**Hand-over note: visit to a builder of wood-panel machines**

They need a two-bolt flanged ball screw nut to drive the slide of a feed axis. The slide runs on its own rails, so the nut sees thrust only. It is a cheap product in a price-driven range. We expect to sell 3,000 a year.

**What it must fit**
- Our own rolled screw: 30 mm, right hand, two starts, lead 36 mm, root 25.6 mm. It takes 4.762 mm balls on a 30.5 mm ball circle.
- The slide: a flat face with two M10 threads 80 mm apart, level with the screw.
- Their M6 grease nipples or lube lines.

**Room and mass**
- At most 120 mm long, 110 mm wide in line with the bolts and 70 mm high, centred on the screw.
- At most 1.6 kg, since it travels with the slide.

**Duty**
- 3 kN working thrust either way, for 3,000 km of travel.
- Up to 0.8 m/s.
- 30 kN once in a while, when a slide jams, with no lasting damage.
- At most 0.15 mm of axial play.
- Wood dust and small chips, indoors. They will regrease, but not more than once a month.

**Delivery and service**
- It goes out without a screw. Their last supplier's nuts lost balls on the bench, so no ball may come free in transit or while one person fits the nut with hand tools.
- They want to change worn balls themselves.
- The motor has a brake, so the nut need not hold the slide.

**Our side**
We are a turning and grinding shop for screw drives. We cannot grind a steep helix inside a small bore, and everything is put together by hand at one bench.

The designer's answer:

**What the thrust asks for**

At 0.8 m/s and a lead of 36 mm, the screw turns at 1,333 rpm. A life of 3,000 km is 83 million turns, so at 3 kN the dynamic rating must reach 3 × 83^(1/3) = 13.1 kN.

The jam at 30 kN sizes the steel. It also tries to turn the nut with 30,000 × 0.036 / 2π = 172 Nm, which the joint between flange and nut must hold.

**Getting balls back over a 36 mm lead**

An insert in the wall that lifts each ball over one crest is the smallest return. With two starts, though, the next groove belongs to the other start, so this loses.

End caps with a return hole along the wall suit steep leads. Here the front of the nut carries the flange, and only 2.3 mm of steel lies between the track and the thread undercut. A 5.2 mm passage cannot run through that. The caps would also need tooling for two intricate shapes.

I choose return tubes outside the body. They also let the customer reach the balls by taking off a clamp.

**How many turns, and how many circuits**

Each circuit carries load over 290° either side of its middle, or 1.61 turns, with its tube legs 58.8 mm apart along the axis. One more turn adds 36 mm and makes the nut 139 mm long, over the 120 mm limit.

One circuit alone would rate at about 8.5 kN by my estimate, which lasts (8.5/3)³ million turns, or some 820 km. So each start gets a circuit, with the tubes on opposite sides. That puts 68 balls under load, 34 in each track, and 21 more in each tube. I estimate a dynamic rating of 15.3 kN and a static one of 37.1 kN.

**A track we can cut without grinding**

The track is a gothic arch of 2.6 mm radius, 0.55 of the ball, touching at 45°. At 30 kN each ball carries 30,000 / (68 × 0.707 × 0.936) = 667 N, where 0.936 is the cosine of the lead angle. A play of 0.02 mm at each flank gives 4 × 0.02 / (0.707 × 0.936) = 0.12 mm along the axis. Each nut gets the ball grade that reaches this on a master screw.

The track runs out at both ends of the bore, so the tool cuts it in many light passes. It is then case-hardened and lapped. The body is 16MnCr5, carburised in the track only and then quenched, so the threads and the nose stay tough.

**Square body, separate flange**

A nut in one piece, from 96 mm round bar 103 mm long, starts at 5.9 kg of steel. A 44 mm square bar and a flange blank 20 mm thick start at 2.7 kg together. The square bar also brings flats for the clamps. Its corners are turned to 52 mm.

The flange screws onto an M42 x 1.5 nose and is torqued to 300 Nm. With a friction of 0.14 that presses it on the body's shoulder with about 44 kN, so 30 kN does not lift it. Friction holds about 280 Nm, or some 180 Nm if a jam takes its full 30 kN off the shoulder, against the 172 Nm. Thread locker and a 4 x 16 spring pin in the thread's seam come on top. The 180 Nm hangs on an assumed friction, so what these two add must be worked out before release.

Preload and thrust together are at most 74 kN. Over the undercut's 430 mm² that is 172 MPa. Bending and the notch raise it locally to an estimated 480 MPa, against a yield of about 650 MPa.

The flange is heat-treated 42CrMo4. Between the bolts it bends like a beam: 15 kN × 26.6 mm on a section of (59 − 42) × 20²/6 = 1,133 mm³ gives 352 MPa. At 15 mm thick it would reach 626 MPa, which is next to yield.

A fully round flange would be 96 mm high and bring the nut to 1.7 kg. Two flats, 59 mm apart, cure both.

A tightened thread ends at any angle. So the flange goes onto its own body as a round blank, and is drilled and milled there. The two are numbered, parted for blackening, and stay a pair.

**Lifting the ball off the screw**

The tube legs stand square to the body's flats, so their holes are drilled straight in. The ball's path turns 28° where it leaves the track. A tongue on the tube reaches 4.7 mm below the seat and under the ball, and its back is ground to clear the screw.

The tube bore is 5.2 mm, or 1.09 balls, and its bends have a radius of 6.5 mm. Each tube is two identical halves pressed from 0.91 mm DC01 drawing strip, each with a tongue at one end. Pressing suits 12,000 halves a year, and an open half can be filled with balls by hand. The halves are carbonitrided against wear.

**Holding the tubes down**

A strap of spring-hard C45 steel, 0.76 mm thick, crosses each tube. Its saddle sits 0.2 mm lower than the tube and presses it on its seats with an estimated 400 N. Set square across the tube, its screws would land on the very edge of the flat. Turned by 30°, they sit 8.7 mm from the flat's middle line. The straps are stamped, pierced and hardened.

**Dust, grease and the trip to the customer**

Bought brush wipers press into a recess at each end. A snap ring coiled from flat wire backs up the front one and an M4 screw the rear one. The M6 grease port opens into the land between the two loaded tracks. It ships with a plug and sealing ring.

A cardboard tube of 25.5 mm takes the screw's place in transit. The balls leave a circle of 25.7 mm inside them, so they cannot drop. A cable tie keeps the tube in. The fitter cuts the tie, butts the tube against the screw and turns the nut across.

Balls, screws, pins, plugs and seals are bought too.

**Order of assembly**

1. Torque the flange onto its body with thread locker and drive the pin.
2. Press in the wipers, fit the snap ring and the wiper screw, and slide in the cardboard tube.
3. Feed one track and three more balls through the tube holes, lay the other 18 in the greased tube, push it home and clamp it. Repeat on the other side.
4. Oil the nut, close the grease port and thread the tie.

**Check against the brief**

- **Screw, slide and grease fittings:** met. The track has the screw's 36 mm lead and 30.5 mm ball circle, the 11 mm bolt holes are 80 mm apart and the port is M6.
- **Size:** met at 103 mm long, 96 mm wide and 59 mm high, against 120, 110 and 70 mm. A grease fitting may stand at most 13 mm off the lower flat, so we must ask how tall theirs are.
- **Mass:** met at 1.4 kg, against 1.6 kg.
- **Life:** (15.3/3)³ million turns is about 4,800 km. The rating is an estimate, so this is to be tested.
- **Speed:** to be tested, above all the tongues, which take the 28° turn on a thin tip.
- **30 kN:** to be tested. It is within the estimated static rating of 37.1 kN, and stresses stay under yield by calculation, but the undercut needs a pull test, and the flange joint a twist of 172 Nm with the 30 kN on it.
- **Play:** 0.12 mm on the master screw, set by ball grade, against 0.15 mm. Not yet shown on every rolled screw: the spread of their grooves has to be measured, and if it eats up the 0.03 mm left, the balls must be a grade larger.
- **Dust and grease interval:** to be tested. The brushes hold no pressure.
- **No loose balls:** met, as long as the nut never leaves the screw without its cardboard tube.
- **Ball change:** met, with a hex key and balls of the grade chosen for that nut.
- **Cost:** not costed. Parts and bench time at 3,000 a year still have to be priced.

I accept some weak spots. Flange and body cannot be swapped between nuts. The flange bears on the shoulder only at the square's four corners, about 300 mm². Only 1.1 mm of steel lies between the pin hole and the snap ring groove. A socket-head M10 screw passes the clamps with about 0.2 mm to spare, so hexagon heads are out.

design.py (build123d, millimetres) builds the pieces and their assembly, and ends with product, the parts list, where each made piece names the folder of its shop programs. Its other words: bodies: what moves as one, the first standing still; joins: how the copies of a body hold; joints: a tree, each at 0 in the pose drawn; flexible: thin and springy; followers: pushed along until they touch; order: each copy with the way it comes from, and how far; show: about six seconds of the product at work; stands: false if it is held, hung or bolted down; mounted: what a wall, door or bench holds; pushed: stays until it is moved on; bends: pressed aside as the other moves; part_of: the larger machine; in_place: wound, tied or threaded where it sits; yearly: how many are made in a year; spec: the ratings, loads, sizes and flows of such a product.

FILE: design.py
"""Two-bolt flanged ball nut for a rolled screw 30 x 36 (two starts, right hand), on its shipping arbor."""
from math import cos, degrees, hypot, radians, sin, sqrt, tan

from build123d import *


# Ball track: a gothic arch for the maker's own screw
BALL_D = 4.762  # 3/16 inch nominal; each nut gets the grade that gives 0.12 of axial play on a master screw
BALL_CIRCLE = 30.5
LEAD, STARTS = 36, 2
ARCH_R, CONTACT_ANGLE, BALL_PLAY = 2.6, 45, 0.02
ARCH_END = 60  # from here the flank runs out straight, which eases its edge
PICKUP_ANGLE = 20  # past the tangent, at each end of a turn and a half
LEG_SHIFT = 0.4  # the legs stand this far on along the lead, so that the ball clears the edge of the screw's groove
TRACK_BALLS, TUBE_BALLS = 34, 21

# Body: along Z from the nose's face, with the tubes on +X and -X
BODY_L, SQUARE, CORNER_D, BORE_D, EDGE = 103, 44, 52, 31.5, 0.5
NOSE_D, NOSE_PITCH, NOSE_CHAMFER = 42, 1.5, 1  # ISO 965 M42x1.5 6H/6g
RELIEF_D, RELIEF_W, RELIEF_RAMP, RELIEF_R = 40, 3.6, 1.5, 1  # thread undercut
RECESS_D, RECESS_L = 36, 8.5  # for the wipers
GROOVE_D, GROOVE_W, WIPER_PLAY = 36.8, 0.9, 0.1  # for the snap ring
CIRCUIT_Z, WIPER_SCREW_Z = 60.5, 97  # middle of both circuits; the screw that locks the rear wiper
SEAT_X, LEG_HOLE_D = 11, 7.1  # the step that the tube stands on
TAP_DEPTH, TAP_HOLE_DEPTH = 5.3, 6.4

# Screws for the clamps and the rear wiper, ISO 4762 M4x5
SCREW_D, HEAD_D, KEY, KEY_DEPTH, KNURLS = 4, 7, 3, 2.2, 24
SCREW_L = 5

# Grease port M6x1 for a DIN 71412 nipple: underneath, in the land between the two loaded tracks
PORT_D, PLUG_L, PLUG_HEAD_D, PLUG_HEAD_H, PLUG_KEY = 6, 6, 10.5, 3.3, 4  # shipped with an ISO 7380 M6x6 in it
SEAL_BORE, SEAL_D, SEAL_T = 6.2, 9.9, 1  # DIN 7603 A 6x10

# Flange
FLANGE_D, FLANGE_FLATS, FLANGE_T, FLANGE_CHAMFER = 96, 59, 20, 1
FLANGE_TORQUE = 300  # Nm, which presses it on the shoulder with 44 kN
BOLT_SPACING, BOLT_HOLE_D = 80, 11  # ISO 273 clearance for M10 socket screws
PIN_D, PIN_BORE, PIN_SLOT, PIN_R = 4, 2.4, 0.5, 21.5  # ISO 8752 spring pin, in the seam of the thread
PIN_L, PIN_HOLE_DEPTH = 16, 16.5

# Return tube and its clamp
TUBE_BORE, TUBE_WALL, BEND_R, RUN_X = 5.2, 0.91, 6.5, 27.5
TONGUE_L, TONGUE_ROOT, TONGUE_TIP, TONGUE_R = 4.7, 2.8, 1.5, 0.5  # it reaches under the ball
TONGUE_LAND, TONGUE_BEVEL = 0.2, 33  # its back is ground to clear the screw's groove by 0.2
CLAMP_T, CLAMP_W, CLAMP_REACH, CLAMP_BEND_R = 0.76, 13, 21.5, 1.2
CLAMP_NIP = 0.2  # the saddle is so much lower than the tube, and presses it on its seats with about 400 N
CLAMP_SKEW, CLAMP_CORNER, CLAMP_SCREW_R, CLAMP_HOLE_D = 30, 3.5, 15.5, 4.5

# Wipers, arbor and tie
WIPER_D, WIPER_T, WIPER_RIM, BRUSH_T, TUFTS = 36.08, 4, 1.5, 2.4, 48  # a press fit
RING_W, RING_T, RING_ANGLE = 1.6, 0.8, 335  # flat wire
ARBOR_D, ARBOR_WALL, ARBOR_L, ARBOR_OUT = 25.5, 1.2, 163, 32  # the diameter is just under the screw's root
SEAM_LEAD, SEAM_ANGLE, SEAM_W, SEAM_DEPTH = 50, 130, 0.3, 0.1
TIE_W, TIE_T, TIE_HEAD, TIE_HEAD_ANGLE = 3.6, 1.1, (6, 4.5, 6), 33
TIE_TAIL = [(-37.3, 18, 2), (-45, 13.5, 8), (-46.5, -11, 24), (-20, -28, 38)]  # corners: x, y, radius
ARBOR_TRAVEL = 15  # each way, about what the tie allows; once it is cut, the screw pushes the arbor right out

AXIS_Z = FLANGE_FLATS / 2
BALL_R = BALL_CIRCLE / 2
TUBE_D = TUBE_BORE + 2 * TUBE_WALL
WRAP = 270 + PICKUP_ANGLE  # from the middle of a circuit to each tube end
PICKUP_X, LEG_Y, LEG_Z = BALL_R * cos(radians(WRAP)), BALL_R * sin(radians(WRAP)), LEAD * WRAP / 360 + LEG_SHIFT
HALF_SPAN, TIP_X = hypot(LEG_Y, LEG_Z), SEAT_X - TONGUE_L
ARCH_SHIFT = ARCH_R - BALL_D / 2 - BALL_PLAY
RING_Z = RECESS_L - WIPER_T - WIPER_PLAY - GROOVE_W / 2

SIDES = [Rot(0, 0, 180), Rot(0, 0, 0)]
FLAT = Plane((SQUARE / 2, 0, CIRCUIT_Z), x_dir=(0, LEG_Y, LEG_Z), z_dir=(1, 0, 0))  # x along the tube's run
TUBE = FLAT.location * Pos(0, 0, -SQUARE / 2) * Rot(90, 0, 0)
LEG_HOLES = [FLAT.location * Pos(end * HALF_SPAN, 0) for end in (1, -1)]
CLAMP_HOLES = [Rot(0, 0, CLAMP_SKEW) * Pos(0, end * CLAMP_SCREW_R) for end in (1, -1)]
PIN = Pos(-PIN_R, 0, 0)
WIPER_SCREW = Location((-RECESS_D / 2 - SCREW_L, 0, WIPER_SCREW_Z), (0, -90, 0))
GREASE_HOLE = Location((0, -SQUARE / 2, CIRCUIT_Z), (90, 0, 0))
UP = (Align.CENTER, Align.CENTER, Align.MIN)
DOWN = (Align.CENTER, Align.CENTER, Align.MAX)


def track_turn():
    """One turn of the ball track: two arcs that meet the ball at the contact angle."""
    helix = Helix(LEAD, LEAD, BALL_R)
    back, aside = ARCH_SHIFT * cos(radians(CONTACT_ANGLE)), ARCH_SHIFT * sin(radians(CONTACT_ANGLE))
    apex, out, side = sqrt(ARCH_R**2 - aside**2) - back, ARCH_R * cos(radians(ARCH_END)) - back, ARCH_R * sin(radians(ARCH_END)) - aside
    mouth = side + out / tan(radians(ARCH_END))
    with BuildPart() as turn:
        with BuildSketch(Plane(helix @ 0, x_dir=(1, 0, 0), z_dir=helix % 0)):
            with BuildLine():
                RadiusArc((out, side), (apex, 0), ARCH_R)
                RadiusArc((apex, 0), (out, -side), ARCH_R)
                Polyline((out, -side), (0, -mouth), (0, mouth), (out, side))
            make_face()
        sweep(path=helix, is_frenet=True)
    return turn.part


def make_body():
    """Square bar with turned corners and a threaded nose; the tube holes meet the track at its pickups."""
    turn = track_turn()
    with BuildPart() as body:
        with BuildSketch(Plane.XZ) as section:
            with BuildLine():
                nose, relief, corner, recess, bore = NOSE_D / 2, RELIEF_D / 2, CORNER_D / 2, RECESS_D / 2, BORE_D / 2
                Polyline((recess + EDGE, 0), (nose - NOSE_CHAMFER, 0), (nose, NOSE_CHAMFER), (nose, FLANGE_T - RELIEF_W),
                         (relief, FLANGE_T - RELIEF_W + RELIEF_RAMP), (relief, FLANGE_T), (corner, FLANGE_T), (corner, BODY_L - EDGE),
                         (corner - EDGE, BODY_L), (recess + EDGE, BODY_L), (recess, BODY_L - EDGE), (recess, BODY_L - RECESS_L),
                         (bore, BODY_L - RECESS_L), (bore, RECESS_L), (recess, RECESS_L), (recess, EDGE), close=True)
            make_face()
            fillet([v for v in section.vertices() if abs(v.X - relief) < 1e-6], RELIEF_R)
        revolve(axis=Axis.Z)
        Box(SQUARE, SQUARE, BODY_L, align=UP, mode=Mode.INTERSECT)
        with Locations((0, 0, RING_Z)):
            Cylinder(GROOVE_D / 2, GROOVE_W, mode=Mode.SUBTRACT)
        for k in range(-5, 3):
            add(Pos(0, 0, CIRCUIT_Z + k * LEAD / STARTS) * turn, mode=Mode.SUBTRACT)
        with Locations(*[side * hole for side in SIDES for hole in LEG_HOLES]):
            CounterSinkHole(LEG_HOLE_D / 2, LEG_HOLE_D / 2 + EDGE, SQUARE / 2 - SEAT_X, counter_sink_angle=90)
            Hole(TUBE_BORE / 2, SQUARE / 2 - PICKUP_X + EDGE)
        with Locations(*[side * FLAT.location * hole for side in SIDES for hole in CLAMP_HOLES], WIPER_SCREW):
            Hole(SCREW_D / 2, TAP_HOLE_DEPTH)
        with Locations(GREASE_HOLE):
            Hole(PORT_D / 2, SQUARE / 2)
        with Locations(PIN):
            Cylinder(PIN_D / 2, PIN_HOLE_DEPTH, align=UP, mode=Mode.SUBTRACT)
    return body.part


def make_flange():
    """Torqued home on its body as a round blank; flats, bolt holes and pin hole are cut after that, so they line up wherever the thread ends."""
    with BuildPart() as flange:
        Cylinder(FLANGE_D / 2, FLANGE_T, align=UP)
        chamfer(flange.edges().filter_by(GeomType.CIRCLE), EDGE)
        Hole(NOSE_D / 2)
        chamfer(flange.edges(Select.LAST).filter_by(GeomType.CIRCLE), FLANGE_CHAMFER)
        Box(FLANGE_D, FLANGE_FLATS, FLANGE_T, align=UP, mode=Mode.INTERSECT)
        with GridLocations(BOLT_SPACING, 0, 2, 1):
            Hole(BOLT_HOLE_D / 2)
        with Locations(PIN):
            Cylinder(PIN_D / 2, PIN_HOLE_DEPTH, align=UP, mode=Mode.SUBTRACT)
    return flange.part


def tube_path(foot):
    """The tube's centre line, a U that stands on y = foot."""
    return FilletPolyline((HALF_SPAN, foot), (HALF_SPAN, RUN_X), (-HALF_SPAN, RUN_X), (-HALF_SPAN, foot), radius=BEND_R)


def make_tube_half():
    """Half a return tube, split along its length; two alike make a tube with a pickup tongue at each end."""
    path = tube_path(TIP_X)
    with BuildPart() as half:
        with BuildSketch(Plane((HALF_SPAN, TIP_X, 0), x_dir=(1, 0, 0), z_dir=(0, -1, 0))):
            Circle(TUBE_D / 2)
            Circle(TUBE_BORE / 2, mode=Mode.SUBTRACT)
            split(bisect_by=Plane.XZ, keep=Keep.BOTTOM)
        sweep(path=path)
        with BuildSketch() as trim:
            with Locations((0, SEAT_X)):
                Rectangle(2 * (HALF_SPAN + TUBE_D), 2 * TONGUE_L, align=(Align.CENTER, Align.MAX))
            with Locations((HALF_SPAN, 0)):
                Polygon((-TONGUE_TIP / 2, TIP_X), (TONGUE_TIP / 2, TIP_X), (TONGUE_ROOT / 2, SEAT_X), (-TONGUE_ROOT / 2, SEAT_X), align=None, mode=Mode.SUBTRACT)
            fillet([v for v in trim.vertices() if abs(v.X - HALF_SPAN) < TONGUE_ROOT], TONGUE_R)
        extrude(amount=TUBE_D, mode=Mode.SUBTRACT)
        split(bisect_by=Plane((0, TIP_X, TUBE_BORE / 2 + TONGUE_LAND)).rotated((TONGUE_BEVEL, 0, 0)), keep=Keep.BOTTOM)
    return half.part


def saddle(lift, reach):
    """All that lies under the clamp's underside (lift 0) or top (lift CLAMP_T), across the tube."""
    r, high = TUBE_D / 2 + lift, RUN_X - SQUARE / 2 - CLAMP_NIP
    with BuildSketch(Plane.YZ) as section:
        with BuildLine():
            FilletPolyline((reach, lift), (r, lift), (r, high), radius=CLAMP_BEND_R + CLAMP_T - lift)
            ThreePointArc((r, high), (0, high + r), (-r, high))
            FilletPolyline((-r, high), (-r, lift), (-reach, lift), radius=CLAMP_BEND_R + CLAMP_T - lift)
            Polyline((-reach, lift), (-reach, -reach), (reach, -reach), (reach, lift))
        make_face()
    return section.sketch


def make_clamp():
    """A spring strap that crosses the tube at a slant; its ears are screwed flat on the body, and its saddle presses the tube down."""
    over, under = saddle(CLAMP_T, 2 * CLAMP_REACH), saddle(0, 2 * CLAMP_REACH)
    with BuildPart() as clamp:
        with BuildSketch() as outline:
            Rectangle(CLAMP_W, 2 * CLAMP_REACH, rotation=CLAMP_SKEW)
            chamfer(outline.vertices(), CLAMP_CORNER)
        extrude(amount=RUN_X)
        extrude(over, CLAMP_REACH, both=True, mode=Mode.INTERSECT)
        extrude(under, CLAMP_REACH, both=True, mode=Mode.SUBTRACT)
        with Locations(*CLAMP_HOLES):
            Hole(CLAMP_HOLE_D / 2)
    return clamp.part


def make_snap_ring():
    with BuildPart() as ring:
        with BuildSketch(Plane.XZ):
            with Locations(((GROOVE_D - RING_W) / 2, 0)):
                Rectangle(RING_W, RING_T)
        revolve(axis=Axis.Z, revolution_arc=RING_ANGLE)
    return ring.part


def make_wiper():
    """Nylon bristles crimped in a steel rim; they reach down to the screw's root."""
    with BuildPart() as wiper:
        Cylinder(WIPER_D / 2, WIPER_T)
        Hole(WIPER_D / 2 - WIPER_RIM)
        with BuildSketch():
            Circle(WIPER_D / 2)
            Circle(ARBOR_D / 2, mode=Mode.SUBTRACT)
            with PolarLocations(ARBOR_D / 2, TUFTS):
                Rectangle(WIPER_D - ARBOR_D - 2 * WIPER_RIM - 1, 0.2, mode=Mode.SUBTRACT)
        extrude(amount=BRUSH_T / 2, both=True)
    return wiper.part


def make_pin():
    with BuildPart() as pin:
        Cylinder(PIN_D / 2, PIN_L, align=UP)
        chamfer(pin.edges().filter_by(GeomType.CIRCLE), 0.3)
        Hole(PIN_BORE / 2)
        Box(PIN_D, PIN_SLOT, PIN_L, align=(Align.MAX, Align.CENTER, Align.MIN), mode=Mode.SUBTRACT)
    return pin.part


def make_screw():
    with BuildPart() as screw:
        Cylinder(HEAD_D / 2, SCREW_D, align=UP)
        Cylinder(SCREW_D / 2, SCREW_L, align=DOWN)
        ends = screw.edges().filter_by(GeomType.CIRCLE).sort_by(Axis.Z)
        chamfer([ends[0], ends[-1]], 0.4)
        with BuildSketch(Plane.XY.offset(SCREW_D)):
            RegularPolygon(KEY / 2, 6, major_radius=False)
        extrude(amount=-KEY_DEPTH, mode=Mode.SUBTRACT)
        with BuildSketch(Plane.XY.offset(SCREW_D)):
            with PolarLocations(HEAD_D / 2, KNURLS):
                Rectangle(0.2, 0.2, rotation=45)
        extrude(amount=-0.75 * SCREW_D, mode=Mode.SUBTRACT)
    return screw.part


def make_plug():
    with BuildPart() as plug:
        with BuildSketch(Plane.XZ):
            with BuildLine():
                shank, rim, top = PORT_D / 2, (PLUG_HEAD_D / 2, 0.4), (PLUG_KEY * 0.6, PLUG_HEAD_H)
                Polyline(top, (0, PLUG_HEAD_H), (0, -PLUG_L), (shank - 0.6, -PLUG_L), (shank, 0.6 - PLUG_L), (shank, 0), (PLUG_HEAD_D / 2, 0), rim)
                RadiusArc(top, rim, PORT_D)
            make_face()
        revolve(axis=Axis.Z)
        with BuildSketch(Plane.XY.offset(PLUG_HEAD_H)):
            RegularPolygon(PLUG_KEY / 2, 6, major_radius=False)
        extrude(amount=-KEY_DEPTH, mode=Mode.SUBTRACT)
    return plug.part


def make_seal():
    with BuildPart() as seal:
        Cylinder(SEAL_D / 2, SEAL_T, align=UP)
        Hole(SEAL_BORE / 2)
    return seal.part


def make_ball():
    with BuildPart() as ball:
        Sphere(BALL_D / 2)
    return ball.part


def make_arbor():
    """A spiral-wound paper tube that stands in for the screw and keeps the balls in."""
    with BuildPart() as arbor:
        Cylinder(ARBOR_D / 2, ARBOR_L, align=UP)
        Hole(ARBOR_D / 2 - ARBOR_WALL)
        with BuildSketch(Plane.XZ):
            with Locations((ARBOR_D / 2, 0)):
                Rectangle(2 * SEAM_DEPTH, SEAM_W)
        seam = sweep(path=Helix(SEAM_LEAD, SEAM_LEAD, ARBOR_D / 2), is_frenet=True, mode=Mode.PRIVATE)
        for k in range(-1, ARBOR_L // SEAM_LEAD + 1):
            add(Pos(0, 0, k * SEAM_LEAD) * Rot(0, 0, SEAM_ANGLE) * seam, mode=Mode.SUBTRACT)
    return arbor.part


def make_tie():
    """From its head over the nut, back through the arbor, and out through the head; x along the axis, y above it."""
    head = Plane((-ARBOR_OUT - 3, 14.5, 0)).rotated((0, 0, TIE_HEAD_ANGLE))
    root, eye = head.from_local_coords((2, 0)), head.from_local_coords((0, -4.3))
    rear, inside, top = ARBOR_L - ARBOR_OUT + 2.6, ARBOR_D / 2 - ARBOR_WALL - 0.7, AXIS_Z + 0.6
    corners = [(-9, top, 40), (FLANGE_T + 3, top, 60), (BODY_L + 2, SQUARE / 2 + 1, 60),
               (rear, inside + 3, 1.4), (rear, inside, 1.4), (eye.X, inside, 1.4), *TIE_TAIL]
    with BuildPart() as tie:
        with BuildLine() as strap:
            FilletPolyline(root, *[c[:2] for c in corners], (-1, TIE_T / 2 - AXIS_Z), radius=[c[2] for c in corners])
        with BuildSketch(Plane(root, x_dir=(0, 0, 1), z_dir=strap.wire() % 0)):
            Rectangle(TIE_W, TIE_T)
        sweep(path=strap.wire())
        with Locations(head):
            Box(*TIE_HEAD)
    return tie.part


# One circuit: balls under load in the track, then balls on their way back through the tube
LIFT_OFF = 0.8  # past the pickup, where the ball runs onto the tongue
TRACK_END = WRAP + degrees(LIFT_OFF / BALL_R)
BALL_STEP = 2 * TRACK_END / TRACK_BALLS
RETURN = tube_path(PICKUP_X + LIFT_OFF).wire()
TRACK_ANGLES = [k * BALL_STEP - TRACK_END for k in range(TRACK_BALLS)]
CIRCUIT = [*[Rot(0, 0, a) * Pos(BALL_R, 0, CIRCUIT_Z + LEAD * a / 360) for a in TRACK_ANGLES],
           *[TUBE * Pos(RETURN @ (k / TUBE_BALLS)) for k in range(TUBE_BALLS)]]
ON_AXIS = (0, 0, AXIS_Z)
NUT = Plane(ON_AXIS, x_dir=(0, 1, 0), z_dir=(1, 0, 0)).location


def circuit(n):
    """The frame of circuit n's tube, its balls ahead of the rear pickup, and its balls from there on."""
    balls = [f"Ball-{(n - 1) * len(CIRCUIT) + k + 1}" for k in range(len(CIRCUIT))]
    return Plane(NUT * SIDES[n - 1] * TUBE), balls[:TRACK_BALLS], balls[TRACK_BALLS:]


def stretches(n):
    """The balls on each stretch of a circuit, and how they move on by one place, after which the pattern repeats."""
    tube, loaded, free = circuit(n)
    place = RETURN.length / TUBE_BALLS
    straight = lambda way: {"type": "slide", "at": tube.origin, "axis": way, "range": [0, place]}
    bend = lambda end: {"type": "hinge", "at": tube.from_local_coords((end * (HALF_SPAN - BEND_R), RUN_X - BEND_R)),
                        "axis": tube.z_dir, "range": [0, degrees(place / BEND_R)]}
    return {f"track {n}": (loaded, {"type": "screw", "pitch": LEAD, "at": ON_AXIS, "axis": [1, 0, 0], "range": [0, BALL_STEP]}),
            f"rear leg {n}": (free[:3], straight(tube.y_dir)),
            f"rear bend {n}": (free[3:5], bend(1)),
            f"run {n}": (free[5:-5], straight(-tube.x_dir)),
            f"front bend {n}": (free[-5:-3], bend(-1)),
            f"front leg {n}": (free[-3:], straight(-tube.y_dir))}


def filling(n):
    """Feeds the track through its rear hole, lays the other balls between the tube's halves, and clamps the tube down."""
    tube, loaded, free = circuit(n)
    put = lambda copies, way: {"put": copies, "from": way, "travel": 20}
    up_the_hole = [tube.y_dir * LIFT_OFF + (LEG_SHIFT, 0, 0), tube.y_dir * RUN_X]
    return [*[{"put": [ball], "path": [[LEAD * (WRAP - a) / 360, 0, 0], *up_the_hole], "lead": LEAD, "at": ON_AXIS}
              for ball, a in zip(loaded, TRACK_ANGLES)],
            put(free[:1], tube.y_dir), put([free[1], free[-1]], tube.y_dir),
            {"group": f"tube {n}", "steps": [{"put": [f"Return tube half-{2 * n}"]}, *[put([ball], tube.z_dir) for ball in free[2:-1]],
                                             put([f"Return tube half-{2 * n - 1}"], tube.z_dir)]},
            put([f"@tube {n}"], tube.y_dir), put([f"Tube clamp-{n}"], tube.y_dir),
            put([f"Clamp screw-{2 * n - 1}", f"Clamp screw-{2 * n}"], tube.y_dir)]


TRAINS = stretches(1) | stretches(2)

if __name__ == "__main__":
    half, clamp, screw, ball, wiper = make_tube_half(), make_clamp(), make_screw(), make_ball(), make_wiper()
    assembly = Compound(children=[
        NUT * make_body(),  # Nut body-1
        NUT * make_flange(),  # Flange-1
        NUT * PIN * make_pin(),  # Lock pin-1
        *[NUT * side * TUBE * Rot(0, turn, 0) * half for side in SIDES for turn in (0, 180)],  # Return tube half
        *[NUT * side * FLAT.location * clamp for side in SIDES],  # Tube clamp
        *[NUT * side * FLAT.location * hole * Pos(0, 0, CLAMP_T) * screw for side in SIDES for hole in CLAMP_HOLES],  # Clamp screw
        NUT * WIPER_SCREW * screw,  # Wiper screw-1
        NUT * GREASE_HOLE * make_seal(),  # Plug seal-1
        NUT * GREASE_HOLE * Pos(0, 0, SEAL_T) * make_plug(),  # Grease plug-1
        *[NUT * side * place * ball for side in SIDES for place in CIRCUIT],  # Ball
        *[NUT * Pos(0, 0, z) * wiper for z in (RECESS_L - WIPER_T / 2, BODY_L - RECESS_L + WIPER_T / 2)],  # Wiper
        NUT * Pos(0, 0, RING_Z) * Rot(0, 0, 180) * make_snap_ring(),  # Snap ring-1
        NUT * Pos(0, 0, -ARBOR_OUT) * make_arbor(),  # Arbor-1
        Location(ON_AXIS, (90, 0, 0)) * make_tie(),  # Cable tie-1
    ])

product = {
    "name": "Two-bolt flanged ball screw nut 30 x 36",
    "yearly": 3000,
    "pieces": {
        "Nut body": {"folder": "nut_body", "material": "case-hardening steel 16MnCr5", "finish": "blackened steel",
                     "threads": [{"male": True, "d": NOSE_D, "pitch": NOSE_PITCH, "from": [0, 0, 0], "to": [0, 0, FLANGE_T - RELIEF_W]}]},
        "Flange": {"folder": "flange", "material": "alloy steel 42CrMo4", "finish": "blackened steel",
                   "threads": [{"male": False, "d": NOSE_D, "pitch": NOSE_PITCH, "from": [0, 0, 0], "to": [0, 0, FLANGE_T]}]},
        "Return tube half": {"folder": "tube_half", "material": "steel DC01", "finish": "blackened steel"},
        "Tube clamp": {"folder": "tube_clamp", "material": "steel C45", "finish": "blackened steel", "flexible": True},
        "Snap ring": {"folder": "snap_ring", "material": "spring steel", "finish": "steel", "flexible": True},
        "Lock pin": {"bought": "spring pin ISO 8752 4x16", "material": "spring steel", "finish": "blackened steel"},
        "Clamp screw": {"bought": "ISO4762 M4x5", "finish": "blackened steel"},
        "Wiper screw": {"bought": "ISO4762 M4x5", "finish": "blackened steel"},
        "Grease plug": {"bought": "ISO7380 M6x6", "finish": "blackened steel"},
        "Plug seal": {"bought": "sealing ring DIN 7603 A 6x10x1", "material": "PA6", "finish": "black plastic"},
        "Ball": {"bought": "BALL 4.762"},
        "Wiper": {"bought": "brush wiper 25.5 x 36 x 4", "material": "PA6", "finish": "#55554f plastic"},  # its rim is steel
        "Arbor": {"bought": "cardboard tube 25.5 x 1.2 x 163", "material": "card", "finish": "#b9853f paint"},
        "Cable tie": {"bought": "cable tie 3.6 x 430", "material": "PA6", "finish": "#f1edcf plastic", "flexible": True},
    },
    "bodies": {"nut": ["Nut body-1"], "arbor": ["Arbor-1", "Cable tie-1"], **{name: balls for name, (balls, _) in TRAINS.items()}},
    "joins": [["Lock pin-1", "Flange-1", "press"],  # it lies in both, and keys the flange to the nose
              *[[copy, "Nut body-1", "glue"] for copy in ("Flange-1", "Wiper screw-1")],  # thread locker
              *[[f"Tube clamp-{(k + 1) // 2}", f"Return tube half-{k}", "clamp"] for k in range(1, 5)],
              ["Wiper-1", "Nut body-1", "press"], ["Wiper-2", "Nut body-1", "press"], ["Snap ring-1", "Nut body-1", "snap"],
              ["Cable tie-1", "Arbor-1", "tie"]],  # a slack loop through the arbor, locked in its own head
    "joints": [{"name": "travel", "type": "slide", "on": "nut", "moves": "arbor", "at": ON_AXIS, "axis": [1, 0, 0], "range": [-ARBOR_TRAVEL, ARBOR_TRAVEL]},
               # The balls circulate without end and both ways; these ranges move them on by one place
               *[{"name": name, "on": "nut", "moves": name, **joint} for name, (_, joint) in TRAINS.items()]],
    # Each stretch pushes the next; the machine's screw, which is no part of the nut, drives both tracks together
    "followers": [{"joint": ahead, "pushed": True, "between": [TRAINS[ahead][0][0], TRAINS[behind][0][-1]]}
                  for behind, ahead in zip(TRAINS, list(TRAINS)[1:]) if not ahead.startswith("track")],
    "bends": [["Cable tie-1", "Flange-1"], ["Cable tie-1", "Nut body-1"]],
    "order": [{"put": ["Nut body-1"]},
              *[{"put": [copy], "from": [-1, 0, 0], "travel": 25} for copy in ("Flange-1", "Lock pin-1", "Wiper-1", "Snap ring-1")],
              {"put": ["Wiper-2"], "from": [1, 0, 0], "travel": 15}, {"put": ["Wiper screw-1"], "from": [0, -1, 0], "travel": 15},
              {"put": ["Arbor-1"], "from": [-1, 0, 0], "travel": ARBOR_L},
              *filling(1), *filling(2),
              *[{"put": [copy], "from": [0, 0, -1], "travel": 15} for copy in ("Plug seal-1", "Grease plug-1")],
              {"put": ["Cable tie-1"], "in_place": "threaded"}],
    "show": [{"move": {"travel": -0.6 * ARBOR_TRAVEL}, "seconds": 1.5},
             {"move": {"travel": 0.6 * ARBOR_TRAVEL, "track 1": BALL_STEP, "track 2": BALL_STEP}, "seconds": 3},
             {"move": {"travel": 0}, "seconds": 1.5}],
    "stands": False, "mounted": ["Flange-1"], "part_of": "linear axis with a ball screw",
    "spec": {"grams": 1400,
             "mates": [["Flange-1", f"PCD {BOLT_SPACING}"], ["Nut body-1", "ball screw 30 x 36, two starts"], ["Nut body-1", "M6"]],
             "loads": [{"on": "Nut body-1", "newtons": 37100, "way": [1, 0, 0], "at": [CIRCUIT_Z, 0, AXIS_Z]}]},  # static rating; dynamic 15.3 kN
}
